We build garden machines for a large tool brand, which reviews its suppliers every year. For the coming season it wants a robotic lawn mower that works without a boundary wire.

1. Volume: 30,000 a year.
2. It mows 2,500 m² within a 12-hour day, charging included, and runs 2.3 hours on a charge.
3. It climbs 30° on grass.
4. Cutting height is set by the machine itself, from 25 mm or lower to 90 mm or higher. It must not scalp humps or jam on roots.
5. It finds its way in the open, under trees and beside walls.
6. At most 820 mm long, 570 mm wide, 300 mm high and 16 kg.
7. It uses the brand's 18 V, 10 Ah battery: 122 × 50 × 79 mm, 0.9 kg, pushed onto a three-blade terminal. The battery can be changed without taking the machine apart.
8. It charges at 5 A on the brand's dock, which touches two contacts on the nose, 114 mm apart and about 150 mm above the ground.
9. Blades stand still within 2 s when someone presses stop, lifts the machine or tips it over. No finger of 12 mm reaches the blades from the front.
10. The stop control takes a slap of 100 N, the front a push of 300 N, and the carrying grip 145 N.
11. It lives outdoors in sun and rain, and is hosed down: IPX5.
12. Bearings, seals and fasteners are standard sizes, so that we can change suppliers between reviews.
13. Our own halls do assembly, welding, painting and general machining. Regular suppliers cover castings, forgings, tube and sheet work, plastic and rubber parts, extrusions, powder metal, gears, springs, woodwork, wiring and circuit boards.

The designer's answer:

## What the lawn and the slope ask

- **Area.** At 0.45 m/s with a 350 mm swath, 0.45 × 0.35 × 3,600 = 567 m²/h. Overlap and turns leave about 75 %, or 425 m²/h, so 2,500 m² takes 5.9 h. Two recharges of about 2.5 h bring the day to 11 h.
- **Energy.** The battery holds 18 × 10 = 180 Wh. An average of 60 W for 2.3 h takes 138 Wh and leaves a reserve for cold and ageing. The budget is 40 W for cutting, 9 W for electronics and 11 W for driving.
- **Slope.** At 14.5 kg, 142 N × sin 30° = 71 N.

## Three main choices

| Choice | Taken | Weighed | Why it loses |
|---|---|---|---|
| Wheels | two driven front wheels, one driven and steered rear wheel | driven front, free castors behind | uphill the front wheels carry about 58 N and must push 71 N, a friction of 1.2 |
| | | four fixed driven wheels | each tight turn drags the tyres sideways over the turf |
| Cutter | two discs, 178 mm over the blade tips | one disc of 350 mm | with the guard's front edge in the same place, the rear wheel moves back by about 120 mm, and the mower grows to 860 mm where 820 are allowed |
| Height | deck on parallel links | deck on upright columns | a push at a disc's edge jams guides shorter than 2 × 0.2 × 182 = 73 mm; with the stroke they fill the room of the boards |

With all wheels driven, friction of tan 30° = 0.58 is enough.

## Wheels and steering

The front wheels are 226 mm across. Each 6 N m drive gives 6 / 0.113 = 53 N. The rear hub motor gives 2 / 0.048 = 42 N, so there are 148 N for 71. The rear wheel carries about 65 N uphill and needs about 1.8 of its 2 N m; the short peak is 4 N m.

Each front shaft runs in two 6001 bearings, 18 mm apart between centres. A turned sleeve keeps them in line, because the housing is split. With 145 N on one wheel and 71 N sideways at the ground, the circlip groove (11.5 mm) sees (145 × 38.5 + 71 × 113) / 149 mm³ = 91 MPa before the notch effect. The shaft turns under this load, so fatigue at the groove has to be worked out before release.

Three wheels stand on any ground, so the axle needn't rock for contact. It rocks ±2° against two springs to soften a knock on one wheel.

The rear wheel is only 96 mm across, so it turns ±90° under the tub, and the mower can pivot about its front axle. An 18:54 gear pair turns the motor's 0.7 N m into 2.1 N m. Scrubbing the tyre takes about 65 N × 0.8 × 20 mm = 1.0 N m. At peak drive, 83 N at the ground puts 83 × 128.5 / 26 = 410 N on the upper kingpin bearing.

## A deck that gives way upward

The spindles lie 172 mm apart across and 72 mm along. Side by side at 172 mm, the 178 mm circles would collide; staggered, they clear by 8 mm and still overlap in the swath. Each disc carries six pivoting blades of about 2.5 g, which fold back from a stone. Direct-drive motors give 0.18 N m at 2,800 rpm.

The guard's rim stays 6 mm below the blades. At the front, a comb with gaps of 10.9 to 11.5 mm admits grass and stops a 12 mm finger.

The links are 160 mm long. A screw lifts an arm 48 mm from their pivot, and the upper link merely rests on that arm, so the deck can rise. About 2 kg of deck loads the nut with 20 × 160 / 48 = 67 N, against 150 N rated. The Tr8 × 2 screw holds the height without power.

## Stopping the blades

The shell rests on the tub by its weight. Lifting it by 7.6 mm moves two magnets away from their sensors. Two distance sensors under the tub watch the ground for a lift that leaves the shell at rest. The stop key has two channels, and a tilt sensor watches for tipping. The stop key drops a latch that brakes the motors without the controller; on lifting or tipping, the controller drops the same latch. With about 0.0005 kg m² per disc, 0.0005 × 293 / 0.18 = 0.8 s.

The bumper slides 14 mm on three mounts. The middle slot guides it and the outer ones are wide, so a corner hit swings it and doesn't wedge it.

## Finding the way and keeping dry

Satellites serve open lawn, and a stereo and depth camera serves under trees and beside walls. The antenna therefore sits at the highest point, and the camera looks ahead from a raised housing above the front axle. The main boards and the battery share one tub. Its lid presses a 3 mm cord into a 2.1 mm groove, a 30 % squeeze, with fifteen screws.

## Materials and processes at 30,000 a year

| Pieces | Material | Process and what it asks |
|---|---|---|
| Shell, hood, panel, bumper, antenna parts, bezel, wheel covers, stop key | ASA, for sun | injection moulding; 1° draft on walls, faces that lean 4° where the mould shuts |
| Tub, lid, skirts, rear guard, wheel bodies, deck shield | PP, tough | injection moulding |
| Motor carrier and caps, grip, hatch | PP-GF30 | injection moulding |
| Axle housing, steering case, cover and gear, discs | PA6-GF30, stiff | injection moulding; steering bearing seats milled |
| Lift saddle | acetal | injection moulding |
| Treads, rear tyre | TPE | moulded; treads onto the wheel bodies |
| Links, lift arm, brackets, fork, motor plates | steel DC01 | stamping, zinc |
| Wheel shafts, kingpin; bearing sleeves | stainless 303; aluminium 6061 | turning |
| Axle and link pins | stainless 304 | cold heading |
| Wheel and disc hubs; pinion | sintered stainless; sintered steel | pressed to shape |
| Blades | stainless 420 | stamped, hardened, ground |
| Camera base; heat sink | aluminium A380; 6063 | die casting; extrusion |
| Windows; gaskets | PC; foam | die cutting |
| Charging contacts | brass, nickel-plated | stamping |

Motors, encoder, distance sensors, camera, antenna, radio and vision module are bought.

## Cables

Deck cables hang in a slack loop that covers the stroke. Wheel cables leave the axle near its pivot and bow to the tub. The rear motor's cable passes down the kingpin's 11 mm bore. The shell's six leads plug in under the tub, so none crosses the lid seal.

## Assembly and service

Axle, steering, deck and camera pod are built as modules. Steering, deck and axle go onto the tub, then boards, lid and battery. The finished shell follows, then skirts, wheels and discs. A blade comes off with one screw, a wheel with one nut under a snap cap, and the battery through a hatch with four screws.

## Check against the brief

- **Volume:** moulds and dies suit 30,000 a year; moulding and assembly hours have to be worked out. **Own halls:** met, they machine, paint and assemble, and regular suppliers form the rest.
- **2,500 m² in 12 h:** 11 h on paper, but the 75 % for overlap and turns is a guess, to be timed on a lawn. **2.3 h run:** to be tested; it rests on the 60 W budget.
- **30°:** torque is met, 148 N for 71 N plus rolling; grip on wet grass is to be tested.
- **Height:** met as drawn, 20 to 100 mm for 25 to 90; the bars that must cover the blades from below have to leave 25 mm within reach.
- **Humps and roots:** to be tested. The deck can rise 77 mm when set to 25 mm, but only 2 mm at 100 mm, where the bracket meets the tub. Either way its rim gets 25 − 6 + 77 = 100 − 6 + 2 = 96 mm above the ground, while the bumper ahead of it clears only 88 mm. But at 25 mm the comb's teeth slope only up to 25 + 18 = 43 mm, so a steep root above that may block the deck instead of lifting it, and one above 60 mm can pass the bumper and strike the battery hatch. The teeth need a higher slope, and the hatch a ramp ahead of it or a lower bumper.
- **Finding its way:** to be tested.
- **Size and mass:** size met, 741 × 513 × 267 mm for 820 × 570 × 300; mass an estimated 14.5 kg for 16, to be weighed.
- **Battery and dock:** battery met, its 122 × 50 mm pass a mouth of 124 × 51.5 mm; the contacts lie 114 mm apart and 150 mm up as asked, and charging on the brand's dock is to be tested.
- **Stop in 2 s:** 0.8 s on paper, to be tested. Shell and tilt sensors alone would miss a lift by the wheels or the tub: a level one entirely, and with 405 mm between the axles either end could be raised by 405 × sin 30°, about 200 mm, before the tilt exceeds the slope that the mower must climb. So two distance sensors watch the ground, 56 mm behind the front axle and 60 mm ahead of the rear one. When a whole end is raised, the one there rises by at least (405 − 60) / 405 = 85 % of the lift, and the controller drops the latch. When only the left front wheel is raised, the mower tips about the line through the other two; that wheel lies 393 mm from the line and the rear sensor 132 mm, so the sensor rises by only 132 / 393 = 34 % of the lift. The sensors' threshold must be low enough for that too; how it does in tall grass, over hollows and with clippings stuck to them is to be tested. **Finger:** the comb's gaps are narrow enough by only 0.5 mm; a finger that forces the teeth apart is to be tested, and if they yield they must be tied together or set closer. Missed for one that curls up from under the rim at high cuts: at 100 mm the rim leaves 100 − 6 = 94 mm for a hand, and the blades are 6 mm above it. Bars as close as the teeth must cover the blades from below; grass flow, lowest cut and blade changes have to be worked out.
- **Stop, 100 N:** the key lands on the shell's floor; to be tested. **Front, 300 N:** to be tested. A hit at full speed brings 1.5 J and the springs take about 0.4 J, so braking and the mounts take the rest; the force on the mounts has to be worked out. **Grip, 145 N:** the bar sees about 10 MPa; pocket and ears are to be tested.
- **IPX5:** to be tested. **Sun:** ASA suits the top; UV-stabilised grades have yet to be chosen for the outer PP, PA6, PC and TPE.
- **Standard sizes:** met for bearings, lip seals, O-rings and fasteners. A blade screw with a short shoulder of its own would be a special, so a standard M4 × 10 screw with a locking patch clamps a plain sleeve, 6 mm across, on which the blade turns. A blade clamped without its sleeve can't fold back, so the sleeves are pressed 1.6 mm into the disc, to stay there when blades are changed; their hold is to be tested.

Two more points stay open. The cutter motors sit in sealed plastic cups and shed heat poorly, so a thermistor lets the controller ease them off; that costs mowing time, so their steady temperature must be calculated. The rocking axle lets the body lean 2° on a side slope, which tilts the cut by 12 mm across the swath; stiffer springs or a smaller angle must reduce that.

The bars under the blades must be worked out and added before release; the model below doesn't have them.

design.py (build123d, millimetres) builds the pieces and their assembly, and ends with product, the parts list, where each made piece names the folder of its shop programs. Its other words: bodies: what moves as one, the first standing still; joins: how the copies of a body hold; joints: a tree, each at 0 in the pose drawn; stops: copies that meet at the end of a range; loops: pins that close a linkage; couples: gears, screws, belts and cables; rolls: how it runs on the floor; springs: their two ends; cables: drawn only; order: each copy with the way it comes from, and how far; show: about six seconds of the product at work; along: threaded on before the wire is fixed; limbs: a latch, tab or flap that bends as part of its piece; yearly: how many are made in a year; spec: the ratings, loads, sizes and flows of such a product; drives: what moves each axis; unit: two parts of one bought reducer or screw. Part 1 of 5:

FILE: design.py
"""Wire-free all-wheel-drive robotic lawn mower: two driven front wheels on a rocking axle, a driven and steered rear wheel, and a floating twin-disc deck.
x to the mower's right, y forward, z up; the origin lies on the ground under the middle of the front axle."""
import functools
import math

from build123d import *


# ---------------------------------------------------------------- sizes

DRAFT, FINE, SHUT_OFF = 1.0, 0.6, 4  # degrees: on walls; on ribs and bosses; where the mould's halves shut on each other
WALL = 3.0
CORNER, FLOOR_R, RIB_ROOT = WALL / 2, 1.2, 0.8  # radii in the mouldings' inside corners: between walls, round the floors of recesses, and at the roots of ribs
PILOT = {2.2: 1.8, 2.9: 2.4, 3.5: 2.9, 4.2: 3.5}  # mouths of the cored holes for thread-forming screws
CLEAR = {2.2: 2.6, 2.9: 3.3, 3.5: 4.0, 4.2: 4.8, 3: 3.4, 4: 4.5, 5: 5.5}
BOSS = {2.2: 5.0, 2.9: 6.2, 3.5: 7.4, 4.2: 8.6}
GROMMET_HOLE, LEAD_HOLE, PLUG_HOLE, SOCKET_HOLE = 10, 12, 20, 16.2  # a lead passes the third with its plug on
INSERT, BLADE_INSERT = (6, 9.5), (5, 8.1)  # brass, M5 and M4
SCREW_SEAL, MOTOR_SEAL, SEAL_DEPTH = (5, 1.5), (48, 1.5), 1.15  # O-rings in face grooves, squeezed by 23 %

# Shell. A row of the body: y, height of the crown, then x and z of the spine's edge, the valley, the crest and the shoulder.
RIM = 113
FOOT, FLANK_LEAN = 60, 2
BLENDS = (3, 5, 4, 2)
BODY_ROWS = [
    (240, 113, 58, 111, 100, 104, 156, 96, 178, 80),
    (215, 131, 62, 129, 102, 123, 166, 115, 196, 92),
    (185, 148, 69, 146, 104, 140, 181, 134, 219, 106),
    (155, 163, 77, 161, 108, 153, 193, 153, 239, 126),
    (135, 173, 82, 171, 112, 160, 196, 168, 245, 143),
    (110, 184, 87, 182, 120, 167, 196, 193, 245, 176),
    (75, 199, 93, 196, 127, 178, 194, 223, 242, 215),
    (35, 212, 99, 208, 129, 192, 191, 244, 240, 236),
    (0, 221, 103, 216, 130, 203, 190, 250, 238, 241),
    (-35, 228, 105, 223, 130, 211, 187, 245, 232, 236),
    (-70, 233, 106, 228, 130, 218, 178, 231, 214, 220),
    (-105, 237, 106, 231, 130, 222, 163, 215, 190, 200),
    (-140, 239, 106, 233, 130, 224, 152, 205, 173, 185),
    (-210, 242, 106, 235, 130, 225, 152, 205, 172, 184),
    (-285, 241, 106, 234, 130, 224, 152, 205, 172, 184),
    (-350, 238, 106, 230, 130, 220, 152, 203, 172, 184),
    (-420, 231, 104, 221, 128, 212, 151, 197, 172, 181),
    (-500, 218, 100, 206, 126, 198, 150, 187, 172, 174)]
NOSE_ROWS = [(50, 259, 132), (270, 141, 92)]  # z, then y in the middle and at the sides
TAIL_Y, TAIL_R, TAIL_LEAN, TAIL_EDGE, TAIL_RISE, TAIL_CHAMFER = -290, 202, 4, 180, 24, 52
# A row of the flanks: half width, front, tail, corner radius, z, sag at the tail, and how the wall's thickness lies (across, down). Their creases are sharp
FLANK_ROWS = [(232, -127, -487, 187, 55, 0, 1, 0), (229, -129, -482, 184, 142, 16, 1, 0.4), (209, -134, -464, 190, 161, 0, 0.4, 1), (160, -138, -420, 140, 167, 0, 0.4, 1)]
ARCH_R, ARCH_ENDS = 124, (3, 165.5)  # the arc's ends, in degrees from ahead; under them the arch's edges lean apart
ARCH_PLAN = [(199, 140), (199, -20), (165, -85), (165, -140), (320, -140), (320, 140)]
BAY_Z = 226  # floor of the recess for antenna, panel and stop key
ANTENNA_Y, ANTENNA_D, CAP_D, CAP_Z, CAP_TOP = -120, 140, 151, 249, 267
PANEL = [(48, -166, 2), (90, -210, 10), (85, -283, 1)]
STOP_KEY = [(84.4, -284.4, 1), (80, -324, 16), (36, -338, 120)]
POD = [(66, 82, 4), (76, 10, 60), (80, -22, 14), (58, -39, 6)]
POD_SEAT = [(69, 86.5, 3), (80, 10, 60), (81.6, -23, 15), (59, -40.6, 7)]
POD_LEAN, POD_FOOT, POD_DRAIN = 1.5, 180, 76  # the drain lies at the low end of its floor
POD_FLOOR, POD_RIM, HOOD_TOP = (86, 188, -50, 222), (75, 226, -30, 242), (80, 259, -60, 253)  # two points (y, z) of each slope
SCOOP, SCOOP_Z = [(52, 127, 8), (59, 90, 3)], 167
RAMP, RAMP_FLOOR = [(55, 158, 5), (53, 122, 2)], (158, 159.5, 126, 171.5)
VENT, VENT_FLOOR = [(94, 104, 2.5), (131, 76, 4), (131, -88, 2), (125, -88, 2), (110, 30, 300)], (103, 167, -90, 215)
SCOOP_GATE, VENT_GATE, GATE_HOLE = (0, 108.5), (101, 93), 5  # the stubs of the liners' sprues lie in holes in the shell
LAMP, LAMP_Z = [(76, 232, 3), (76, 207, 3), (132, 192, 120), (188, 163, 60), (203, 129, 3), (211, 129, 3), (219, 158, 10), (219, 200, 3)], 119
LED_AT, LED_TURN, LED_LEAD = (181, 172.5), -31, (163, 181.5)
CONTACT_X, CONTACT_Y, CONTACT_FLOOR = 57, 185, (204, 133.5, 166, 153.5)
RAIN_Y, RAIN_D, RAIN_FLOOR, ELECTRODES = -417, 36, (-400, 228, -434, 223.5), [(5, 0), (-5, 0)]
GRIP, GRIP_BAR = [(58, 137, 16), (81, 152, 14), (81, 189, 14), (58, 204, 16)], [(74, 170, 4), (74, 186, 10), (56, 198, 12)]
GRIP_FIELD = (46, 141, 195)  # the panel in the pocket's floor: half width, z, and the radius of its outer edge
SIGN_FIELDS, SIGN_FIELD, SIGN_Z, SIGN_R = [(17.5, 0), (52.5, 0)], (32.5, 16), 124, 200.7  # for the warning signs under the grip; width and height; radius of their floors
GRIP_BACK, GRIP_EAR, GRIP_SCREWS = -454, (90, -438), [(60, 182)]
FINGER_ROOM, FINGER_BACK, BAR_INNER_R = [(48, 164.5, 6), (48, 199.5, 6)], -445, 187  # fingers curl up between the bar and the pocket's back
SHELL_SCREWS = [(146, 88, 181.5), (162, -151, 191), (162, -309, 190)]  # x, y, top of the hole
# The shell lies on the tub's ears by its weight, and its screws carry flanged sleeves that slide in them. Whoever lifts the mower by shell, skirt or grip raises it off two Hall sensors
EAR_T, SLEEVE_L, SLEEVE_PLAY = 4.4, 12, 0.6
SHELL_SLEEVE, GRIP_SLEEVE = (4.3, 6, SLEEVE_L, 11, 1), (5.3, 8, SLEEVE_L, 13, 1)  # bore, outside, length, flange and its thickness
SHELL_RISE, RAISE_MAGNETS, RAISE_MAGNET_SIZE, RAISE_MAGNET_Z = SLEEVE_L - EAR_T, [(-10, -188), (70, -283)], (10, 5), 219  # 8.7 mT at the sensors, and 3.5 mT when raised
SKIRT_SCREWS = [(224, -160, 142), (219, -280, 147)]
GUARD_SCREWS = [(190, -374, 145), (141, -431, 133.5)]
ANTENNA_SCREWS, CAP_SCREWS = (3, 56, 90), (3, 58, 30)  # count, radius, first angle
PANEL_SCREWS, TUNNEL_SCREW, BAY_DRAINS = [(66, -208), (66, -255)], (0, -325), [(50, -325)]
POD_SCREWS, HOOD_SCREWS = [(52, 28), (52, -22)], [(42, 44), (28, -24)]
CAMERA_LEAD, ANTENNA_LEAD, PANEL_LEAD = (-25, 5), (35, -78), (62, -237)  # where cables pass down through the shell

# Skirts and guard. A row: half width, tail, corner radius, z.
SKIRT_ROWS = [(255.7, -500, 189.2, 30), (256.5, -501, 190, 96), (252, -498, 187, 102), (232, -493.5, 185, RIM)]
SKIRT_WIDEST = SKIRT_ROWS[1][-1]
SKIRT_FRONT, SKIRT_SEAM, SKIRT_Z, NOTCH_Z, TONGUE_Z = -129, -361, 56, 87, 42
TEETH, FIRST_TOOTH, TOOTH_PITCH, TOOTH_L, TOOTH_Z = 10, 237, 14.8, 40, 58
TOOTH_TIPS, SKIRT_OPENING = (247, -496, 180), (204, -460, 160)  # half width, tail and corner radius of the line of their rear ends, and of the flange's inner edge
BRUSH_W, BRUSH_ROWS, BRUSH_TOP, FLANGE_Z = 52, (65, 80, 95), 98.5, RIM - 3.4

# Bumper
BUMPER_ROWS = [(240, 251, 160, 135, 88), (239.5, 250.6, 159.5, 135.3, 104), (234, 245, 156, 135.5, 112.5)]  # y in the middle, half width, y at the ends, back, z
BUMPER_TRAVEL, BUMPER_MOUNTS = 14, [(0, 196, 138.5), (150, 156, 149)]
BUMPER_SLOTS = (9.1, 13.2)  # widths: the middle one guides it, and the outer ones let it swing, so that a hit on a corner can't wedge it
BUMPER_SEAM = (88.5, 1.2, 0.6)  # x, width and depth of the lines that set off its middle
BUMPER_TOP = BUMPER_ROWS[-1][-1]
BUMPER_SEAT = BUMPER_TOP - WALL - 0.4
BUMPER_SPRING = (95, 142, 40, 107)  # x, rear end, fitted length, z
HALL_AT, HALL_Z, HALL_PITCH, HALL_BOARD = (29, 174), 119, 24, (34, 30)

# Stop key, panel and display
KEY_AXIS, KEY_Z, KEY_TOP = (-275, 230.5), 230.5, 248
KEY_SPRING, KEY_MAGNET, KEY_ARM_X = (62, -312), (24, -314), 58
KEY_SPRING_TOP, KEY_MAGNET_Z = 238, 238.3
MAGNET_SIZE = (6, 3)  # in bumper and stop key; the key's give their Hall switches 25 mT at rest and 71 mT pressed
KEYPAD, KEYPAD_Z = (92, 54, -238), 239.5  # width, length, y
DISPLAY, KEYS_X, KEYS_Y = (66, 19, -229), (-27, -9, 9, 27), -253
KEY_MAT_Z, KEY_BOARD_Z, KEY_BOARD_SCREWS = KEYPAD_Z - 1.98, 229, [(40, -210), (40, -264)]
GASKET_T, GASKET_GAP, GASKET_COLLAR = 2, 1.3, 6  # under the panel and the motor caps the foam is squeezed by 35 %, until their collars seat
# The key board lies in a sealed chamber under the panel, which passes round the stop key's arms and runs on under the key as a tunnel
PANEL_Z, PANEL_WALL, ARM_POCKET, KEY_TUNNEL, TUNNEL_TOP = BAY_Z + GASKET_GAP, 2.2, (48, -264), (37, -330), 234.6

# Chassis tub and lid
TUB = [(100, 114, 20), (146, 66, 20), (146, -345, 24), (52, -443, 20)]
BREATHER, SPLASH_Z = (110, -345), 84
TUB_FLOOR, TUB_RIM, TUNNEL_Z, TUNNEL_Y, HUMP_Z = 128, 155, 149, 37, 189
EAR_TOP = TUB_RIM + WALL  # the grip's ears lie between the tub's rim and this
HUMP = [(47, -41, 4), (47, -148, 8), (127, -148, 12), (127, -312, 12)]
WELL, WELL_Z, BATTERY = (160, 68, 75), 72, (122, 50, 79)  # width, length, y; width, length, height
HATCH_SCREWS = [(70.5, 58), (70.5, 92)]
TERMINAL_SCREWS, TERMINAL_Z, TERMINAL_BLADES = [(20, 32)], 158, [(-8, 57), (0, 57), (8, 57)]  # plus, thermistor, minus
HATCH_GASKET_T, HATCH_GAP, HATCH_COLLAR, BATTERY_SEAT = 4, 2.5, 7, 3.5  # the foam is squeezed by 38 %, until the hatch's collars seat
LID_SCREWS = [(0, 125), (55, 125), (121, 108), (157, 50), (157, -70), (157, -240), (128, -380), (66, -444)]  # closer together along the lid's flat front
LID_PROFILE = [(140, 150), (140, 161), (62, 161, 20), (-95, 218, 20), (-385, 218, 10), (-400, 209, 10), (-470, 209), (-470, 150)]
LID_SECTION = [(170, 150), (170, 180), (83, 218, 30)]
LID_CHANNEL_Z = 209  # floor of the channel in which the panel's lead runs out sideways
DRIVE_BOARD, DRIVE_BOARD_Z = (170, 126, 0, -243), 198  # width, length, x, y
COMPUTE_BOARD, COMPUTE_BOARD_Z = (78, 68, -97, -106), 139
RADIO_AT, BOARD_T, BOARD_EDGE = (97, -92), 1.6, 5
SOUNDER = (44, -42)  # on the drive board
SOUND_VENT = (DRIVE_BOARD[2] + SOUNDER[0], DRIVE_BOARD[3] + SOUNDER[1])  # a membrane in the lid lets it be heard
SINK, SINK_PITCH, SINK_FOOT, CHIP = (64, 40, 18), 54, 22, (40, 3.2)
# Sockets: where the mouth lies on its board, and the way that it faces (degrees about z; None is upward).
DRIVE_PLUGS = {"right cutter": (28, 63, 90), "left cutter": (-28, 63, 90), "right wheel": (56, 63, 90), "left wheel": (-56, 63, 90), "lift": (0, 42, 90),
               "battery": (85, 36, 0), "thermistor": (85, 49, 0), "right nose": (85, -12, 0), "computer": (-85, 36, 180), "left nose": (-85, -12, 180), "panel": (56, -63, 270),
               "steering": (0, -63, 270), "encoder": (24, -63, 270), "rear wheel": (-28, -63, 270), "rear sensors": (-43, -62, 270), "rain": (-56, -63, 270),
               "front ground": (71, 63, 90), "rear ground": (-71, -63, 270)}
BRUSHLESS = {"right cutter": 55, "left cutter": 55, "right wheel": 30, "left wheel": 30, "rear wheel": 22}  # rated watts
MICRO_FIT, PEG_HOLE = {"right cutter": 5, "left cutter": 5, "right wheel": 4, "left wheel": 4}, 3  # pins in a row, so that a cutter's plug fits no wheel's socket
COMPUTE_PLUGS = {"camera": (12, 28, None), "radio": (-12, 28, None), "antenna": (12, -28, None), "drive": (-12, -28, None)}
HALL_LEADS = {"trunk": (0, -10), "lamp": (-7, 10), "contact": (7, 10)}  # soldered in
KEY_PLUG = (43.3, PANEL_LEAD[1], 0)
# The shell's leads plug into sealed M12 sockets under the tub: x, y, and the way that each angled plug points.
SOCKETS = {"right nose": (122, 56, 50), "left nose": (-122, 56, 130), "antenna": (97, 72, 70), "camera": (-97, 72, 110), "panel": (88, -382, -20), "rain": (-88, -382, 200)}
PLUG_DROP, PLUG_ARM = 28, 26
GROUND_SENSORS = {"front ground": (123, -56), "rear ground": (-118, -345)}  # in holes like the sockets'; they look down past axle and deck, and see a lift that leaves the shell at rest
DECK_LEADS, WHEEL_LEADS = [(58, -160), (-58, -160)], [(72, -56), (-72, -56)]  # where they enter the tub

# Front axle and wheels
AXLE_Z, WHEEL_R, TREAD_R, RING_R, WHEEL_X, WHEEL_W, LUGS = 113, 113, 104, 98, 197, 55, 16
SPOKES, COVER_SCREW_R, WEB_Z = 5, 77, 29
COVER_WALL, COVER_HOLE, COVER_HUB_Z = 2, 29, WHEEL_W - 0.5  # the hub cap snaps into the hole, under the hub's inner face
COVER_POCKET = [(31, -2, 2), (74, -27, 2), (82, -3, 40), (79, 16, 2), (31, 4, 2)]
COVER_GROOVE = [(31, -1, 0.8), (84, 2, 0.8), (84, 5, 0.8), (31, 1, 0.8)]
ROCK, AXLE_HALF = 2, 26
AXLE_PLAN = [(19, 16, 2), (22.5, 27, 5), (154, 27, 5)]
AXLE_SCREWS = [(48, 31), (126, 31), (174, 24)]
MOTOR_X, AXLE_BEARINGS, AXLE_SEAL_X, HUB_X, HUB_L, HUB_AF, SHAFT_AF = 136, (160, 178), 188.5, 208, 18, 22, 9.5
SLEEVE_D, SLEEVE_BORE, SLEEVE_LIP, NOSE_R = 32, 28.01, (24.4, 1.85), 19.5  # a turned sleeve holds each pair of wheel bearings in line
SLEEVE_ROOM = 0.15  # its seat in the housing is so much longer
HUB_NECK = (16, 2.96)  # it reaches through the wheel's web and takes the nut's force
WHEEL_MOTOR, WHEEL_MOTOR_PCD, CROSS_PIN, CROSS_PIN_X = (42, 92), 35, (3, 16), 148
AXLE_SPRING, AXLE_STOP_X = (110, 26), 135  # x, fitted length
AXLE_LEAD_X, AXLE_LEAD_HOLE = 31, 9  # the halves squeeze each lead's grommet by 10 %
AXLE_BRACKET_T, AXLE_BRACKET_SCREWS, AXLE_GUIDE_X = 3, (11, 5.8), 142

# Steering and rear wheel
STEER_Y, REAR_R, HUB_MOTOR, FORK_HALF, FORK_T, FORK_TOP = -405, 48, (76, 76), 47, 3, 112
REAR_LUGS = 12
MODULE, GEAR_TEETH, PINION_TEETH, GEAR_Z, GEAR_W = 1, 54, 18, 136, 8
CASE = [(22, 64, 8), (33, 20, 30), (33, -33, 28)]  # about the steering axis
CASE_Z, CASE_TOP, CASE_SCREWS, COVER_SCREWS = 131, 150, [(42, 40), (44, -6)], [(27, 54), (36, 12)]
CASE_HUB, CASE_SEAL, CASE_GLAND = 37.5, (37, 2.5), (41.5, 3.3)  # the O-ring lies round the case's hub, and a bore in the tub (diameter, depth) squeezes it by 24 %
CASE_COLLAR = (38, 46.5, 3)  # under the tub's floor, it centres the hub: bore, outside, height
KINGPIN_AF, KINGPIN_PCD, STEER_MOTOR_PCD, STEER_MOTOR_OFF = 15.2, 28, 31, 7

# Deck, links and lift
CUT_Z, CUT_RANGE, LEVEL_CUT = 60, (20, 100), 75  # cut height as drawn, its range, and where the links lie level
LINK_Y, LINK_Z, LINK_GAP, LINK_L, LINK_HALF, LINK_H, LINK_T, LINK_EYE = -62, 128, 25, 160, 36, 17, 1.5, 10
DECK_Y, SPINDLE = -230, (86, -36)
DISC_R, BLADE_R, BLADES, BLADE, BLADE_HOLE = 80, 65, 6, (35, 18, 0.6), 11
DISC_Z, DISH, DISC_T, DISC_PCD = 61.4, 9, 2.5, 25
BLADE_SLEEVE = (4.3, 6, 3)  # bore, outside, length; pressed into the disc, and the blade turns on what stands out
SLEEVE_SUNK = BLADE_SLEEVE[2] - DISC_Z + CUT_Z
SHIELD_Z, SHIELD_R, CARRIER_Z, CUP_TOP, CUTTER_MOTOR, CUTTER_PCD = 78, 97, 80.5, 105, (52, 40), 42
SHIELD_RIM = CUT_Z - 6  # under the blades and their screws' heads, so that it guards them and the deck rides on it
SKID_PITCH, SKID_T, SKID_STEPS, SKID_NOSE = 13.5, 2.6, range(-9, 13), 18  # a comb of skids lets the grass in at the front, but no finger
CUP_LEAD, SHIELD_SCREWS = 45, [(44, -68), (118, -70), (114, 24)]
BRACKET_T, BRACKET_SCREWS, FRONT_BRACKET_Z, DECK_BRACKET_Z = 2, (26, 9), 176, 95
LIFT_Y, LIFT_GUIDE_X, LIFT_GUIDE_L, SADDLE_H, LIFT_LEAD = -110, 17, 40, 10, 2
ARM_HALF, ARM_L, ARM_H, ARM_T, ARM_SLOT = 32.7, 76, 21, 2, 4  # the slot lies so far under the pivot
LIFT_SCREWS = [(9, LIFT_Y + 9), (9, LIFT_Y - 24)]
LIFT_JOURNAL, LIFT_SEAL = 10, (10, 16, 4)  # the thread passes the seal without touching its lip
LIFT_NUT, NUT_SCREWS = (10.2, 10, 22, 3.5), [(0, 8), (0, -8)]  # body and its length, flange and its thickness


# ---------------------------------------------------------------- sketches and features

SIDE = Plane.YZ  # a sketch of (y, z), raised along +x
BACK = Plane.XZ  # a sketch of (x, z), raised toward the tail


def tan(degrees):
    return math.tan(math.radians(degrees))


def polar(radius, degrees, x=0, y=0):
    return x + radius * math.cos(math.radians(degrees)), y + radius * math.sin(math.radians(degrees))


def circle_of(count, radius, start=0, x=0, y=0):
    return [polar(radius, start + 360 * k / count, x, y) for k in range(count)]


def both(points):
    """The points and their mirror images in x."""
    return [(side * p[0], *p[1:]) for p in points for side in ((1, -1) if p[0] else (1,))]


def mirrored(half):
    """A whole outline from its right half."""
    return [*half, *[(-p[0], *p[1:]) for p in reversed(half) if p[0]]]


def rect(x0, x1, y0, y1, r=0):
    return [(x0, y0, r), (x1, y0, r), (x1, y1, r), (x0, y1, r)]


def oblong(x, y, wide, long, r=0):
    return rect(x - wide / 2, x + wide / 2, y - long / 2, y + long / 2, r)


def grown(corners, grow):
    """Corners (x, y, radius) in counterclockwise order, their sides moved outward by grow."""
    corners = [(*c, 0)[:3] for c in corners]
    if sum(a[0] * b[1] - a[1] * b[0] for a, b in zip(corners, corners[1:] + corners[:1])) < 0:
        corners.reverse()
    out = []
    for before, (x, y, r), after in zip(corners[-1:] + corners[:-1], corners, corners[1:] + corners[:1]):
        u, v = Vector(x - before[0], y - before[1]).normalized(), Vector(after[0] - x, after[1] - y).normalized()
        step = Vector(u.Y + v.Y, -u.X - v.X) * (grow / (1 + u.dot(v)))
        out.append((x + step.X, y + step.Y, max(r + math.copysign(1, u.cross(v).Z) * grow, 0.4) if r else 0))
    return out


def outline(corners, grow=0):
    """The sketch of a polygon whose corners (x, y, radius) are rounded."""
    corners, ends = grown(corners, grow), []
    for before, (x, y, r), after in zip(corners[-1:] + corners[:-1], corners, corners[1:] + corners[:1]):
        at = Vector(x, y)
        u, v = (Vector(*before[:2]) - at).normalized(), (Vector(*after[:2]) - at).normalized()
        half = math.acos(u.dot(v)) / 2
        ends.append((at + u * (r / math.tan(half)), at + (u + v).normalized() * (r / math.sin(half) - r), at + v * (r / math.tan(half)), r))
    edges = []
    for (a, middle, b, r), following in zip(ends, ends[1:] + ends[:1]):
        edges += [Edge.make_three_point_arc(a, middle, b), Edge.make_line(b, following[0])] if r else [Edge.make_line(b, following[0])]
    return Face(Wire(edges))


def prism(corners, z0, z1, draft=DRAFT, grow=0, plane=Plane.XY):
    """An outline raised from z0, where its sizes hold, to z1. It narrows by the draft, or widens if that is negative."""
    high = abs(z1 - z0)
    if draft < 0:
        return prism(corners, z1, z0, -draft, grow + high * tan(-draft), plane)
    sketch = outline(corners, grow)
    solid = Solid.extrude_taper(sketch, (0, 0, high), draft) if draft else Solid.extrude(sketch, (0, 0, high))
    return plane.offset(z0) * (solid if z1 > z0 else solid.mirror(Plane.XY))


def peg(x, y, d, z0, z1, draft=0, plane=Plane.XY):
    """A round of diameter d at z0 that narrows by the draft toward z1."""
    high = abs(z1 - z0)
    base = Plane((x, y, z0), x_dir=(1, 0, 0), z_dir=(0, 0, z1 - z0))
    return plane * (Solid.make_cone(d / 2, d / 2 - high * tan(draft), high, base) if draft else Solid.make_cylinder(d / 2, high, base))


def pad(corners, z0, z1, draft=DRAFT, grow=0, plane=Plane.XY):
    add(prism(corners, z0, z1, draft, grow, plane))


def pocket(corners, z0, z1, draft=DRAFT, grow=0, plane=Plane.XY):
    add(prism(corners, z0, z1, draft, grow, plane), mode=Mode.SUBTRACT)


def pads(outlines, z0, z1, draft=FINE, plane=Plane.XY):
    add([prism(corners, z0, z1, draft, 0, plane) for corners in outlines])


def pockets(outlines, z0, z1, draft=FINE, plane=Plane.XY):
    add([prism(corners, z0, z1, draft, 0, plane) for corners in outlines], mode=Mode.SUBTRACT)


def bosses(points, d, tip, root, draft=FINE, plane=Plane.XY):
    """Bosses of diameter d at their tips, which widen toward their roots."""
    add([peg(x, y, d, tip, root, -draft, plane) for x, y in points])


def holes(points, d, mouth, floor, draft=0, plane=Plane.XY):
    add([peg(x, y, d, mouth, floor, draft, plane) for x, y in points], mode=Mode.SUBTRACT)


def pilots(points, screw, mouth, floor, plane=Plane.XY):
    holes(points, PILOT[screw], mouth, floor, FINE, plane)


def insert_hole(x, y, mouth, floor):
    """The seat of a threaded insert, and the cored hole above it."""
    return [peg(x, y, INSERT[0], mouth, mouth + INSERT[1]), peg(x, y, 5.7, mouth + INSERT[1], floor, FINE)]


def spun(profile, x=0, y=0):
    """A profile of (radius, z, corner radius) revolved about the upright at x, y."""
    return Pos(x, y) * Solid.revolve(Plane.XZ * outline(profile), 360, Axis.Z)


def seal_groove(ring, x, y, z):
    """The groove for an O-ring (bore, cord) in a face that looks up from z."""
    bore, cord = ring
    return spun(rect(bore / 2 - 0.1, bore / 2 + cord + 0.35, z - SEAL_DEPTH, z + 1), x, y)


def spin(profile, mode=Mode.ADD):
    """Revolves a profile of (radius, z, corner radius) about z."""
    revolve(Plane.XZ * outline(profile), Axis.Z, mode=mode)


def end_face(solid, way):
    """The widest face that looks down (-1) or up (1)."""
    return solid.faces().filter_by(lambda face: face.normal_at().Z * way > 0.7).sort_by(SortBy.AREA)[-1]


def eased(solid, radius, way=-1):
    """The solid with the edges of its underside rounded, or those of its top. Cut from a piece, it leaves round inside corners."""
    return solid.solid().fillet(radius, end_face(solid, way).edges()) if radius else solid


def sharp_edges(solid, inside=False):
    """Its sharp outer edges, or its sharp inside corners."""
    normals = {}
    for face in solid.faces():
        for edge in face.edges():
            normals.setdefault(edge, []).append(face.normal_at(edge @ 0.5))
    return ShapeList(edge for edge, ways in normals.items() if ways[0].get_angle(ways[-1]) > 25 and solid.is_inside(edge @ 0.5 + (ways[0] - ways[-1]) * 0.03) == inside)


def rounded(room, radius, where):
    """The room in a moulding, with those of its sharp edges rounded whose middle passes the test."""
    return room.solid().fillet(radius, [edge for edge in sharp_edges(room.solid()) if where(edge @ 0.5)])


def blended(room, tools, radius):
    """The room less the tools, with the edges that they leave on it rounded."""
    tool = Part() + tools
    rest = (room - tool).solid()
    return rest.fillet(radius, new_edges(room, tool, combined=rest))


def slab(z0, z1, plane=Plane.XY):
    """Everything between two levels."""
    return prism(rect(-700, 700, -700, 700), z0, z1, 0, 0, plane)


def slope(y0, z0, y1, z1):
    """The plane through two lines across the mower; it faces up."""
    return Plane((0, y0, z0), x_dir=(1, 0, 0), z_dir=Vector(0, z0 - z1, y1 - y0) * math.copysign(1, y1 - y0))


def height(plane, y):
    return plane.origin.Z - plane.z_dir.Y / plane.z_dir.Z * (y - plane.origin.Y)


def horseshoe(half, front, tail, radius, z, sag=0):
    """The plan of the tail at height z: straight flanks, and three arcs round the back, which sink by sag toward the middle."""
    turn = 55
    wide = (half - radius) / math.cos(math.radians(turn)) + radius
    centre = tail + wide - (wide - radius) * math.sin(math.radians(turn))
    start, middle, end = (Vector(*polar(radius, -turn * k / 2, half - radius, centre), z - sag * (k / 2) ** 2) for k in range(3))
    flip = lambda p: Vector(-p.X, p.Y, p.Z)
    corner = Vector(half, front, z)
    return Wire([Edge.make_line(flip(corner), corner), Edge.make_line(corner, start), Edge.make_three_point_arc(start, middle, end),
                 Edge.make_three_point_arc(end, (0, tail, z - sag * 1.2), flip(end)),
                 Edge.make_three_point_arc(flip(end), flip(middle), flip(start)), Edge.make_line(flip(start), flip(corner))])


def bow(middle, half, end, back, z):
    """The plan of the nose at height z: an arc from y = middle on the centre line to y = end at the sides, closed at y = back."""
    a, b, c, d = (half, end, z), (-half, end, z), (-half, back, z), (half, back, z)
    return Wire([Edge.make_three_point_arc(a, (0, middle, z), b), Edge.make_line(b, c), Edge.make_line(c, d), Edge.make_line(d, a)])


def even(rows, count):
    """Rows at even steps of their first value, on curves that pass through the given ones and never overshoot them."""
    steps = [b[0] - a[0] for a, b in zip(rows, rows[1:])]
    rates = [[(v - u) / h for u, v in zip(a, b)] for a, b, h in zip(rows, rows[1:], steps)]
    slopes = [rates[0], *([2 * p * q / (p + q) if p * q > 0 else 0 for p, q in zip(a, b)] for a, b in zip(rates, rates[1:])), rates[-1]]
    out = []
    for i in range(count):
        s, k = i * sum(steps) / (count - 1), 0
        while k < len(steps) - 1 and abs(s) > abs(steps[k]):
            s, k = s - steps[k], k + 1
        t, h = s / steps[k], steps[k]
        out.append([(1 + 2 * t) * (1 - t) ** 2 * a + t * (1 - t) ** 2 * h * p + t * t * (3 - 2 * t) * b + t * t * (t - 1) * h * q for a, b, p, q in zip(rows[k], rows[k + 1], slopes[k], slopes[k + 1])])
    return out


# ---------------------------------------------------------------- the skin

def creases(row):
    """The corners of one cross-section of the body, from the crown to the foot of the flank."""
    y, crown, *rest = row
    points = [Vector(0, y, crown), *(Vector(x, y, z) for x, z in zip(rest[::2], rest[1::2]))]
    return [*points, Vector(points[-1].X + (points[-1].Z - FOOT) * tan(FLANK_LEAN), y, FOOT)]


def body_section(before, row, after, inset):
    """One cross-section, moved inward by inset, with its creases blended."""
    points, ways = creases(row), [b - a for a, b in zip(creases(before), creases(after))]
    moved = [points[0] - Vector(0, 0, inset * ways[0].length / abs(ways[0].Y))]
    for k in range(1, len(points) - 1):
        u, v = (points[k] - points[k - 1]).normalized(), (points[k + 1] - points[k]).normalized()
        out = Vector(-u.Z - v.Z, 0, u.X + v.X).normalized()
        rate = ways[k].dot(out) / ways[k].Y
        moved.append(points[k] - out * (inset * math.sqrt(2 / (1 + u.dot(v)) + rate ** 2)))
    moved.append(points[-1] - Vector(inset * math.hypot(1, ways[-1].X / ways[-1].Y), 0, 0))
    right = []
    for k, blend in enumerate(BLENDS, 1):
        right.append([moved[k] + (moved[k - 1] - moved[k]).normalized() * blend, moved[k], moved[k] + (moved[k + 1] - moved[k]).normalized() * blend])
    flip = lambda p: Vector(-p.X, p.Y, p.Z)
    edge = right[0][0] = moved[1] + (Vector(moved[1].X / 2, moved[1].Y, moved[0].Z) - moved[1]).normalized() * BLENDS[0]
    runs = [run for blend, following in zip(right, [*right[1:], moved[-1:]]) for run in (blend, [blend[-1], following[0]])]
    runs = [[flip(edge), moved[0] * 2 - Vector(0, edge.Y, edge.Z), edge], *runs, [moved[-1], flip(moved[-1])], *([flip(p) for p in reversed(run)] for run in reversed(runs))]
    return Wire([Edge.make_bezier(*run) if len(run) > 2 else Edge.make_line(*run) for run in runs])


@functools.cache
def body(inset=0):
    """The sculpted body from nose to tail: spine, valleys, wheel arches and shoulders."""
    rows = even(BODY_ROWS, 47)
    return Solid.make_loft([body_section(rows[max(k - 1, 0)], row, rows[min(k + 1, len(rows) - 1)], inset) for k, row in enumerate(rows)])


@functools.cache
def nose_band(inset=0):
    """What lies behind the leaning band that carries the lamps."""
    return Solid.make_loft([bow(middle - 1.15 * inset, 270, end - 1.3 * inset, -600, z) for z, middle, end in NOSE_ROWS], ruled=True)


@functools.cache
def tail_cone(inset=0):
    """The round tail, with the chamfer along its top edge, which rises toward the middle."""
    ring = lambda r, z, rise: horseshoe(r, TAIL_Y + 60, TAIL_Y - r, r - 1, z, -rise)
    edge, top = TAIL_R - (TAIL_EDGE + TAIL_RISE - RIM) * tan(TAIL_LEAN) - inset, TAIL_EDGE - 0.5 * inset
    return Solid.make_loft([ring(TAIL_R + (RIM - 40) * tan(TAIL_LEAN) - inset, 40, 0), ring(edge, top, TAIL_RISE), ring(edge - (270 - top) * tan(TAIL_CHAMFER), 270, TAIL_RISE)], ruled=True)


@functools.cache
def flanks(inset=0):
    """The stepped flanks that cover the deck."""
    return Solid.make_loft([horseshoe(half - inset * out, front - inset, tail + inset * out, radius - inset * out, z - inset * down, sag) for half, front, tail, radius, z, sag, out, down in FLANK_ROWS], ruled=True)


@functools.cache
def skin(inset=0):
    """The outside of the shell as one solid, or the surface that lies so far under it."""
    behind = prism(rect(-300, 300, -600, TAIL_Y - 12), 45, 265, 0) - tail_cone(inset)
    return ((body(inset) & nose_band(inset)) - behind + flanks(inset)).solid()


# ---------------------------------------------------------------- shell and what sits in it

def flat(points):
    return [p[:2] for p in points]


def sided(corners, side):
    return [(side * c[0], *c[1:]) for c in corners]


def recess(corners, floor, grow=0, lean=FINE, radius=0):
    """The room above a level or sloping floor, inside an outline that opens upward; the radius runs round the floor."""
    corners = [(x, y, max(r, radius + 0.2)) for x, y, r in grown(corners, grow)]
    if not isinstance(floor, tuple):
        return eased(prism(corners, floor - grow, 275, -lean), radius)
    lowest = min(height(slope(*floor), c[1]) for c in corners) - 8
    return eased(prism(corners, lowest, 275, -lean) & slab(-grow, 300, slope(*floor)), radius)


def recesses(grow=0):
    """Everything that is sunk into the skin, in three groups: deep, crowded and shallow. Grown by the wall, it gives the inside."""
    bay = mirrored([(48, -160, 2), (90.4, -209.8, 10), (85.2, -284, 40), (80.8, -324.6, 16), (36, -339, 120)])
    rain = peg(0, RAIN_Y, RAIN_D + 1 + 2 * grow, 210, 275, -FINE) & slab(-grow, 300, slope(*RAIN_FLOOR))
    radius = 0 if grow else FLOOR_R
    deep = [eased(peg(0, ANTENNA_Y, ANTENNA_D + 0.6 + 2 * grow, BAY_Z - grow, 275, -FINE), radius), recess(bay, BAY_Z, grow, FINE, radius), rain]
    deep += [cut for side in (1, -1) for cut in (recess(sided(VENT, side), VENT_FLOOR, grow, FINE, radius), recess(sided(LAMP, side), LAMP_Z, grow))]
    crowded = [recess(mirrored(POD_SEAT), POD_FLOOR, grow, POD_LEAN, radius), recess(mirrored(SCOOP), SCOOP_Z, grow, FINE, radius)]
    shallow = [recess(mirrored(RAMP), RAMP_FLOOR, grow), *(recess(oblong(x, CONTACT_Y + 0.4, 15, 41.6, 5), CONTACT_FLOOR, grow) for x in (CONTACT_X, -CONTACT_X))]
    return deep, crowded, shallow


def under_skin():
    """The room in the shell. The recesses' walls blend into its ceiling, and the edges of the wide ones' floors are broken, which keeps the wall even."""
    broken = lambda cut: cut.solid().chamfer(2, None, end_face(cut, -1).edges()) if end_face(cut, -1).area > 1500 else cut
    deep, crowded, shallow = ([broken(cut) for cut in group] for group in recesses(WALL))
    return blended(blended(skin(WALL), deep, CORNER), crowded, RIB_ROOT).cut(*shallow)


def arch_legs(radius):
    """(y, z) from the rear end of the arch's arc down, and up again to its front end."""
    front, rear = (polar(radius, angle, 0, AXLE_Z) for angle in ARCH_ENDS)
    return [rear, (rear[0] - (rear[1] - 40) * tan(SHUT_OFF), 40), (front[0] + (front[1] - 40) * tan(ARCH_ENDS[0]), 40), front]


def wheel_arches():
    """The two openings in which the front wheels stand."""
    legs = arch_legs(ARCH_R)
    edges = [Edge.make_three_point_arc(legs[-1], (0, AXLE_Z + ARCH_R), legs[0]), *Wire.make_polygon(legs, close=False).edges()]
    right = Solid.extrude(SIDE.offset(150) * Face(Wire(edges)), (200, 0, 0)) & prism(ARCH_PLAN, 30, 280, 0)
    return [right, right.mirror(Plane.YZ)]


def grip_opening(grow=0):
    return prism(mirrored(GRIP), -GRIP_BACK, 560, -DRAFT, grow, BACK)


def lip_notch(grow=0):
    """The bumper's raised middle slides back into it."""
    return prism(mirrored([(82, RIM - 1), (69, 119), (0, 121)]), -240, -206, 0, grow, BACK)


def sign_fields():
    """Their floors stand steeper than the tail, so that they leave the cavity."""
    wide, high = SIGN_FIELD
    floor = peg(0, TAIL_Y, 2 * SIGN_R, SIGN_Z + high / 2 + 1, RIM, -DRAFT)
    return [prism(oblong(x, TAIL_Y - TAIL_R, wide, 60), SIGN_Z - high / 2, SIGN_Z + high / 2, -DRAFT) - floor for x, _ in both(SIGN_FIELDS)]


def pod_pad(y):
    """The level under the sloping floor of the camera pod on which a screw head bears."""
    return height(slope(*POD_FLOOR), y) - 5


def make_shell():
    hall = [(x + side * HALL_PITCH / 2, y) for x, y in both([HALL_AT]) for side in (1, -1)]
    spring_x, spring_y, _, spring_z = BUMPER_SPRING
    tongue = spring_y - 1.19, 10.4, 2.2
    hanging = [(x, y, tip, top, 4.2) for points, tip in ((SHELL_SCREWS, TUB_RIM), (SKIRT_SCREWS + GUARD_SCREWS, RIM), (BUMPER_MOUNTS, BUMPER_SEAT)) for x, y, top in both(points)]
    hanging += [(x, y, HALL_Z + BOARD_T, 149.5, 2.9) for x, y in hall]
    with BuildPart() as room:
        add(under_skin())
        inside = [peg(x, y, BOSS[d], tip, 240, -FINE) for x, y, tip, _, d in hanging]
        inside += [peg(x, y, RAISE_MAGNET_SIZE[0] + 3.6, RAISE_MAGNET_Z, BAY_Z, -FINE) for x, y in RAISE_MAGNETS]
        inside += [peg(x, y, 10, pod_pad(y), pod_pad(y) + 8, -FINE) for x, y in both(POD_SCREWS)] + [peg(x, y, 10.6, EAR_TOP, 240, -FINE) for x, y in both([GRIP_EAR])]
        inside += [prism(oblong(x, y, *size), RIM, 175, -FINE) for x, y, _ in both(BUMPER_MOUNTS) for size in ((1.4, 40), (16, 1.4))]  # gussets that take its knocks; the bumper slides under them
        for x in (spring_x, -spring_x):  # a tongue that each bumper spring bears on, and a rib that keeps it in its trough
            inside += [prism(oblong(x, *tongue), spring_z - 5, 175, -FINE), prism(oblong(x, spring_y + 15, 1.8, 46), RIM, 175, -FINE)]
        add(inside, mode=Mode.SUBTRACT)
    with BuildPart() as shell:
        add((skin() - slab(0, RIM)).cut(*(cut for group in recesses() for cut in group)))
        add(room.part, mode=Mode.SUBTRACT)
        add([*wheel_arches(), grip_opening(), lip_notch(), *sign_fields()], mode=Mode.SUBTRACT)
        below = [peg(x, y, BOSS[4.2], BUMPER_SEAT, RIM, -FINE) for x, y, _ in both(BUMPER_MOUNTS)] + [prism(oblong(x, *tongue), spring_z - 5, RIM, -FINE) for x in (spring_x, -spring_x)]
        # saddles for the stop key's trunnions, rests for its arms, and spigots for its springs
        key_y, key_z = KEY_AXIS
        rests = [(KEY_ARM_X + 7, key_y + 4, 5, 2.6, key_z + 2), (KEY_ARM_X + 7, key_y - 4, 5, 2.6, key_z + 2), (KEY_ARM_X + 7, key_y, 2.4, 8, key_z - 2.6), (KEY_ARM_X, key_y + 8.5, 5, 3, key_z - 2)]
        add([prism(oblong(x, y, wide, long), BAY_Z - 1, top, FINE) for x, y, wide, long, top in both(rests)] + [peg(x, y, 4.4, BAY_Z + 3, BAY_Z - 1, -FINE) for x, y in both([KEY_SPRING])] + below)
        through = [(x, y, CLEAR[3.5]) for x, y in both(PANEL_SCREWS) + circle_of(*ANTENNA_SCREWS, 0, ANTENNA_Y)] + [(x, y, CLEAR[4]) for x, y in both(POD_SCREWS)] + [(*TUNNEL_SCREW, CLEAR[2.9])]
        through += [(*lead, PLUG_HOLE) for lead in (CAMERA_LEAD, ANTENNA_LEAD, PANEL_LEAD, (0, RAIN_Y))] + [(0, POD_DRAIN + 3, 8)] + [(x, y, 6) for x, y in both(BAY_DRAINS)]
        cuts = [peg(x, y, d, 180, 240) for x, y, d in through] + [peg(x, y, PILOT[d], tip, top, FINE) for x, y, tip, top, d in hanging]
        cuts += [peg(x, y, GATE_HOLE, SCOOP_Z - 2 * WALL, 200) for x, y in both([SCOOP_GATE, VENT_GATE])]
        cuts += [hole for x, y in both([GRIP_EAR]) for hole in insert_hole(x, y, EAR_TOP, 217.5)]
        cuts += [peg(x, y, RAISE_MAGNET_SIZE[0] + 0.05, RAISE_MAGNET_Z, RAISE_MAGNET_Z + RAISE_MAGNET_SIZE[1]) for x, y in RAISE_MAGNETS]
        cuts += [prism(oblong(x, CONTACT_Y - 1.5, 10, 31, 1.5), 122, 165, 0) for x in (CONTACT_X, -CONTACT_X)]
        cuts += [Pos(side * LED_LEAD[0], LED_LEAD[1]) * Rot(0, 0, side * LED_TURN) * prism(oblong(0, 0, 16, 3.6, 1.5), RIM + 1, LAMP_Z + 1, 0) for side in (1, -1)]
        add(cuts, mode=Mode.SUBTRACT)
    return shell.part


def make_lamp_lens(side):
    with BuildPart() as lens:
        add(body() & prism(LAMP, LAMP_Z, 200, FINE, -0.2) & nose_band())
        add(body(2) & prism(LAMP, LAMP_Z - 1, 200, FINE, -2.2) & nose_band(2), mode=Mode.SUBTRACT)
    return lens.part if side > 0 else mirror(lens.part, Plane.YZ)


def make_lamp():
    """An LED strip on its aluminium carrier; it lies on the floor of the lamp's recess."""
    with BuildPart() as lamp:
        pad(oblong(0, 0, 24, 4.5), 0, 1.6, 0)
        pads([oblong(x, 0, 3.5, 3) for x in (-8, 0, 8)], 1.6, 3, 0)
    return lamp.part


def tray(corners, floor, wall):
    """A black liner that fills one recess up to the skin."""
    with BuildPart() as liner:
        add(recess(grown(corners, -0.15), floor, radius=1.5 * wall) & body(0.4))
        add(recess(grown(corners, -0.15), floor, -wall, radius=wall / 2), mode=Mode.SUBTRACT)
    return liner.part


def make_vent(side):
    with BuildPart() as vent:
        add(tray(VENT, VENT_FLOOR, 1.4))
        bosses([VENT_GATE], 3.2, VENT_FLOOR[1], height(slope(*VENT_FLOOR), VENT_GATE[1]) + 0.7)  # a pip under the sloping floor takes the sprue
    return vent.part if side > 0 else mirror(vent.part, Plane.YZ)


def make_scoop():
    return tray(mirrored(SCOOP), SCOOP_Z, 1.8)


def make_contact_holder():
    with BuildPart() as holder:
        pad(oblong(0, 0, 14, 43, 5), 0, 3.5)
        pad(oblong(0, 0, 8, 22.5, 1), 3.5, 7.2)
        pocket(oblong(0, 0, 3.4, 17, 1), 0, 4.6)
        pockets([oblong(0, y, 7.3, 1.2) for y in (-12.6, 12.6)], 0, 3.5, 0)
    return holder.part


def steel_u(half, thick, side, radius=None):
    """Sheet bent to a U along y: its web lies on z = 0, and its legs rise with the outline side of (y, z); half is measured outside."""
    radius, (y0, y1) = radius or thick, (min(c[0] for c in side), max(c[0] for c in side))
    with BuildPart() as bent:
        pad(rect(-half, half, 0, 120, thick + radius), -y1 - 1, 1 - y0, 0, 0, BACK)
        pocket(rect(thick - half, half - thick, thick, 140, radius), -y1 - 2, 2 - y0, 0, 0, BACK)
        add(prism(side, -half - 1, half + 1, 0, 0, SIDE), mode=Mode.INTERSECT)
    return bent.part


CONTACT = (13, 0.8, 7, 14, 1)  # half length, thickness, width, legs, bend radius


def make_contact():
    half, thick, wide, leg, radius = CONTACT
    return steel_u(half, thick, rect(-wide / 2, wide / 2, -5, leg), radius)


def make_rain_sensor():
    with BuildPart() as sensor:
        r = RAIN_D / 2
        spin([(0, 0), (r - 0.2, 0), (r - 0.35, 6.5, 1), (r - 3, 6.5, 0.8), (r - 5, 3.5), (0, 3)])
        pocket(oblong(0, -r + 2, 3, 9), 3.6, 8, -2)  # drain
        holes(ELECTRODES, 3.05, 0, 8)
    return sensor.part


def make_electrode():
    with BuildPart() as pin:
        spin([(0, 0), (1.2, 0), (1.5, 0.5), (1.5, 9.5), (1.2, 10), (0, 10)])
    return pin.part


def grip_blank():
    """A pocket that looks out through the shell; its ears are clamped between the shell and two of its sleeves."""
    (x, y), back, ear = GRIP_EAR, -GRIP_BACK, (TUB_RIM - 0.12, EAR_TOP + 0.04)
    face = spun([(0, 100), (TAIL_R + 1.4 + (RIM - 100) * tan(TAIL_LEAN), 100), (TAIL_R + 1.4 - (220 - RIM) * tan(TAIL_LEAN), 220), (0, 220)], 0, TAIL_Y)
    with BuildPart() as grip:
        add(prism(mirrored(GRIP), back, 520, FINE, 0.25, BACK) & face)
        pad(mirrored(FINGER_ROOM), back, -FINGER_BACK, DRAFT, WALL, BACK)
        add(BACK * eased(prism(mirrored(GRIP), back + WALL, 520, -FINE, -3.4), CORNER), mode=Mode.SUBTRACT)
        add(BACK * eased(prism(mirrored(FINGER_ROOM), back + WALL + CORNER, WALL - FINGER_BACK), CORNER), mode=Mode.SUBTRACT)
        half, top, reach = GRIP_FIELD
        add(prism(rect(-half, half, top - 2, top), back + 1, 500, FINE, 0, BACK) & peg(0, TAIL_Y, 2 * reach, top - 3, top + 1))
        for side in (1, -1):
            gusset = sided([(79, GRIP_BACK), (x + 7, GRIP_BACK), (x + 7, GRIP_BACK - WALL), (79, GRIP_BACK - 13)], side)
            pad(rect(side * 72, side * (x + 8), TUB_RIM - 6, ear[1]), back, back + WALL, FINE, 0, BACK)
            pad(rect(side * (x - 8), side * (x + 7.5), *ear), back, -y - 8, 0.5, 0, BACK)
            add(prism(rect(side * 79, side * (x + 6), *ear), back, back + 14, FINE, 0, BACK) & prism(gusset, 150, 160, 0))
        holes(both(GRIP_SCREWS), CLEAR[4.2], back - 1, back + 5, 0, BACK)
    return grip.part


def make_grip():
    with BuildPart() as grip:
        add(grip_blank())
        holes(both([GRIP_EAR]), CLEAR[5], TUB_RIM - 1, EAR_TOP + 1)
    return grip.part


def grip_bar(inset):
    face = spun([(0, 150), (TAIL_R - 3 - inset, 150), (TAIL_R - 5 - inset, 191 - inset / 2), (TAIL_R - 19 - inset, 206 - inset / 2), (0, 206 - inset / 2)], 0, TAIL_Y)
    return prism(mirrored(GRIP_BAR), -GRIP_BACK + WALL, 500, DRAFT, -inset, BACK) & face


def finger_gap(grow=0):
    """The bar bridges it."""
    half = FINGER_ROOM[0][0]
    return prism(rect(-half, half, 160, 210), -GRIP_BACK, 500, SHUT_OFF, grow, BACK) & peg(0, TAIL_Y, 2 * (BAR_INNER_R + grow), 160, 210)


def make_grip_bar():
    back = -GRIP_BACK + WALL
    with BuildPart() as bar:
        add(grip_bar(0))
        inside = [peg(x, z, BOSS[4.2], back, 500, -FINE, BACK) for x, z in both(GRIP_SCREWS)]
        inside += [prism(oblong(0, z, 2 * GRIP_SCREWS[0][0], 1.6), back - 1, 500, -FINE, 0, BACK) for z in (179, 186)]  # the fingers bear on these ribs
        add(grip_bar(2.8).cut(*inside), mode=Mode.SUBTRACT)
        add(finger_gap(), mode=Mode.SUBTRACT)
        pilots(both(GRIP_SCREWS), 4.2, back, back + 18, BACK)
    return bar.part


# ---------------------------------------------------------------- skirts, guard and bumper

@functools.cache
def skirt_ring(inset=0):
    """The black band round flanks and tail, as a solid; its wall thins toward the bottom."""
    shares = [(0.45, 0), (1, 0.4), (0.6, 0.9), (0.2, 1)]
    return Solid.make_loft([horseshoe(half - inset * out, SKIRT_FRONT - inset - (z - SKIRT_WIDEST if inset else abs(z - SKIRT_WIDEST)) * tan(FINE), tail + inset * out, radius - inset * out, z - inset * down)
                            for (half, tail, radius, z), (out, down) in zip(SKIRT_ROWS, shares)], ruled=True)


@functools.cache
def comb():
    """Blades that hang under the flange round the tail and run with the travel."""
    half, tail, radius = TOOTH_TIPS
    tips = horseshoe(half, -100, tail, radius, 0)
    rear = lambda x: min(at.Y for edge in tips.edges() for at in edge.find_intersection_points(Axis((x, 0, 0), (0, 1, 0))))
    blades = [prism(rect(x - 1, x + 1, rear(x), rear(x) + TOOTH_L, 0.6), TOOTH_Z, RIM - 1, -FINE) for x in (FIRST_TOOTH - k * TOOTH_PITCH for k in range(TEETH))]
    return [*blades, *(blade.mirror(Plane.YZ) for blade in blades)]

@functools.cache
def skirt_band():
    half, tail, radius = SKIRT_OPENING
    opening = Solid.extrude(Face(horseshoe(half, -100, tail, radius, 20)), (0, 0, 100))
    notch = prism([(-294, SKIRT_Z), (-330, NOTCH_Z, 12), (-600, NOTCH_Z), (-600, 10), (-100, 10), (-100, SKIRT_Z)], -300, 300, 0, 0, SIDE)
    tongue = prism(mirrored([(84, NOTCH_Z + 1), (50, TONGUE_Z, 10)]), 440, 560, 0, 0, BACK)
    return skirt_ring() - skirt_ring(3.4) - opening - (notch - tongue) + (Compound(comb()) & skirt_ring(1.5)).solids()


def brush_window(grow=0):
    return prism(oblong(SKIRT_SCREWS[0][0], SKIRT_FRONT, BRUSH_W + 0.6, 12), BRUSH_TOP + 0.3 + grow, 40, -FINE, grow)


def make_skirt(side):
    with BuildPart() as skirt:
        add(skirt_band() & prism([(SKIRT_SEAM + 1.3, 20), (SKIRT_SEAM + 0.4, SKIRT_WIDEST), (SKIRT_SEAM + 0.7, 120), (-100, 120), (-100, 20)], 100, 300, 0, 0, SIDE))
        holes(flat(SKIRT_SCREWS), CLEAR[4.2], RIM - 6, RIM + 1)
        add(brush_window(), mode=Mode.SUBTRACT)
    return skirt.part if side > 0 else mirror(skirt.part, Plane.YZ)


def make_guard():
    with BuildPart() as guard:
        add(skirt_band() & prism([(SKIRT_SEAM - 1.3, 20), (SKIRT_SEAM - 0.4, SKIRT_WIDEST), (SKIRT_SEAM - 0.7, 120), (-600, 120), (-600, 20)], -300, 300, 0, 0, SIDE))
        holes(flat(both(GUARD_SCREWS)), CLEAR[4.2], RIM - 6, RIM + 1)
    return guard.part


def make_brush():
    """A strip brush of three rows that sweeps the tread; its tab is clamped under the skirt's flange."""
    back = SKIRT_FRONT - 11
    with BuildPart() as brush:
        pad(rect(-BRUSH_W / 2, BRUSH_W / 2, back, SKIRT_FRONT, 1), SKIRT_Z + 2, BRUSH_TOP, 0)
        pad(rect(-6, 6, SKIRT_SCREWS[0][1] - 7, back + 6, 2), FLANGE_Z - 3, FLANGE_Z, 0)
        pad(rect(-6, 6, back, back + 6), BRUSH_TOP, FLANGE_Z - 3, 0)
        for z in BRUSH_ROWS:
            pad(oblong(0, z, BRUSH_W - 2, 6, 2), -SKIRT_FRONT, math.sqrt((WHEEL_R + 1) ** 2 - (AXLE_Z - 12 - z) ** 2), 0, 0, BACK)
        holes([(0, SKIRT_SCREWS[0][1])], CLEAR[4.2], FLANGE_Z - 3, FLANGE_Z)
    return brush.part


def bumper_body(inset=0):
    return Solid.make_loft([bow(middle - inset * out, half - inset * out, end - inset * out, back - 20 * bool(inset), z - inset * down)
                            for (middle, half, end, back, z), (out, down) in zip(BUMPER_ROWS, ((1.1, 1), (1.1, 0.4), (0.45, 1)))], ruled=True)


def spring_troughs(grow=0):
    x, y, long, z = BUMPER_SPRING
    plan = mirrored([(8.6, y - 3.5, 0.5 * bool(grow)), (5.5, y + long, 0.5 * bool(grow))])  # wider at the rear, where the bumper swings about the shell's tongue
    return [Pos(side * x, 0) * prism(plan, z - 5.1 - grow, BUMPER_TOP + 1 - grow, -FINE, grow) for side in (1, -1)]


def bumper_ends(grow=0):
    """Walls that close the back of its ends; the mould shuts along their inner edges, which lean."""
    return [prism(rect(side * 207, side * 270, 100, BUMPER_ROWS[0][3] + 1.4), 80, 120, -SHUT_OFF, grow) for side in (1, -1)]


def make_bumper():
    top, (back, rim) = BUMPER_TOP, BUMPER_ROWS[0][3:]
    with BuildPart() as bumper:
        add(bumper_body())
        x, wide, deep = BUMPER_SEAM
        add([prism(oblong(side * x, 232, wide, 24), rim - 0.3, top + 1, -FINE) - bumper_body(deep) for side in (1, -1)], mode=Mode.SUBTRACT)
        lip = Solid.make_loft([bow(237.5, 251, 157.5, 100, 106.5), bow(234.5, 251, 154.5, 100, 118)], ruled=True) - Solid.make_loft([bow(230.8, 260, 145, 90, 106), bow(231.4, 260, 145.6, 90, 119)], ruled=True)
        add(lip & prism(mirrored([(87, 106), (66, 118), (0, 120)]), -250, -200, 0, 0, BACK))
        fillet(sharp_edges(bumper.part, True).filter_by_position(Axis.Z, top - 0.1, top + 0.1).sort_by(SortBy.LENGTH)[-1], RIB_ROOT)  # behind the lip
        ribs = [prism(oblong(a, 200, 1.8, 124), top - 15, top, -FINE) for a in (-196, -125, -60, 60, 125, 196)]
        room = bumper_body(WALL).cut(*ribs, *bumper_ends(), *spring_troughs(2.3))
        add(rounded(room, RIB_ROOT, lambda at: at.Y > back - 15 and at.Z > rim), mode=Mode.SUBTRACT)
        add(spring_troughs(2.3))
        _, spring_y, long, spring_z = BUMPER_SPRING
        add([rounded(trough, RIB_ROOT, lambda at: at.Z < spring_z and spring_y < at.Y < spring_y + long - 1) for trough in spring_troughs()], mode=Mode.SUBTRACT)  # the springs seat in square ends
        slots = both([(a, b, wide / 2) for (a, b, _), wide in zip(BUMPER_MOUNTS, BUMPER_SLOTS)])
        pockets([rect(a - half, a + half, b - 4.36, b + 4.36 + BUMPER_TRAVEL, 4.3) for a, b, half in slots], top - WALL - 1, top + 1, 0)
        bosses(both([HALL_AT]), 10, top - 5, top - 1)
        holes(both([HALL_AT]), MAGNET_SIZE[0] + 0.05, top, top - MAGNET_SIZE[1])
    return bumper.part


# ---------------------------------------------------------------- antenna, panel and stop key

PATCH_SCREWS, PATCH_Z, SEAL_R = circle_of(4, 30, 45), 5.1, 69


def make_antenna_base():
    r, high, lead = ANTENNA_D / 2, CAP_Z - BAY_Z, (ANTENNA_LEAD[0], ANTENNA_LEAD[1] - ANTENNA_Y)
    with BuildPart() as base:
        spin([(0, 0), (r - 0.1, 0, 1), (r + 0.15, high + 1), (SEAL_R - 1, high + 1), (SEAL_R - 1.05, high + 4.5), (r - 3.4, high + 4.5), (r - 3.65, 2.5, 1), (0, 2.5)])
        bosses(circle_of(*ANTENNA_SCREWS), BOSS[3.5], 13, 2)
        pilots(circle_of(*ANTENNA_SCREWS), 3.5, 0, 11.5)
        bosses(circle_of(*CAP_SCREWS), 11.5, 11, 2)
        holes(circle_of(*CAP_SCREWS), 8, 0, 8.5, FINE)
        holes(circle_of(*CAP_SCREWS), CLEAR[3.5], 8, 12)
        bosses([lead], 15, WALL, 2)
        holes([lead], GROMMET_HOLE, 0, WALL)
        bosses(PATCH_SCREWS, 11, PATCH_Z, 2, 5)
        holes(PATCH_SCREWS, 7.4, 0, PATCH_Z - 2.5, 3)
        holes(PATCH_SCREWS, CLEAR[3], 0, PATCH_Z)
    return base.part


def cap_dome(inset):
    r, high = CAP_D / 2 - inset, CAP_TOP - CAP_Z - inset
    edges = [Edge.make_three_point_arc((0, high), (r / 2, high - 2.6), (r - 0.8, high - 10.4)), *Wire.make_polygon([(r - 0.8, high - 10.4), (r - 0.15, high - 11.4), (r, -inset), (0, -inset), (0, high)], close=False).edges()]
    return Solid.revolve(Plane.XZ * Face(Wire(edges)), 360, Axis.Z)


def make_antenna_cap():
    tip = BAY_Z + 11 - CAP_Z
    with BuildPart() as cap:
        add(cap_dome(0))
        add(cap_dome(2.4), mode=Mode.SUBTRACT)
        spin([(SEAL_R - 0.6, 3.5), (SEAL_R + 0.6, 3.5), (SEAL_R + 0.65, 1.1), (SEAL_R + 2.2, 1.1), (SEAL_R + 2.3, 7), (SEAL_R - 0.7, 7)])  # squeezes the O-ring
        bosses(circle_of(*CAP_SCREWS), BOSS[3.5], tip, 9.4)
        pilots(circle_of(*CAP_SCREWS), 3.5, tip, 8)
    return cap.part


def make_antenna():
    """A multi-band patch antenna with its RTK receiver, 90 x 24."""
    with BuildPart() as antenna:
        spin([(0, 0), (45, 0), (45, 10), (38, 10), (38, 18), (26, 18), (26, 24), (0, 24)])
        holes(PATCH_SCREWS, 3, 0, 6)
    return antenna.part


def antenna_clearance(inset, z0, z1, draft):
    return peg(0, ANTENNA_Y, ANTENNA_D + 1.4 + 2 * inset, z0, z1, draft)
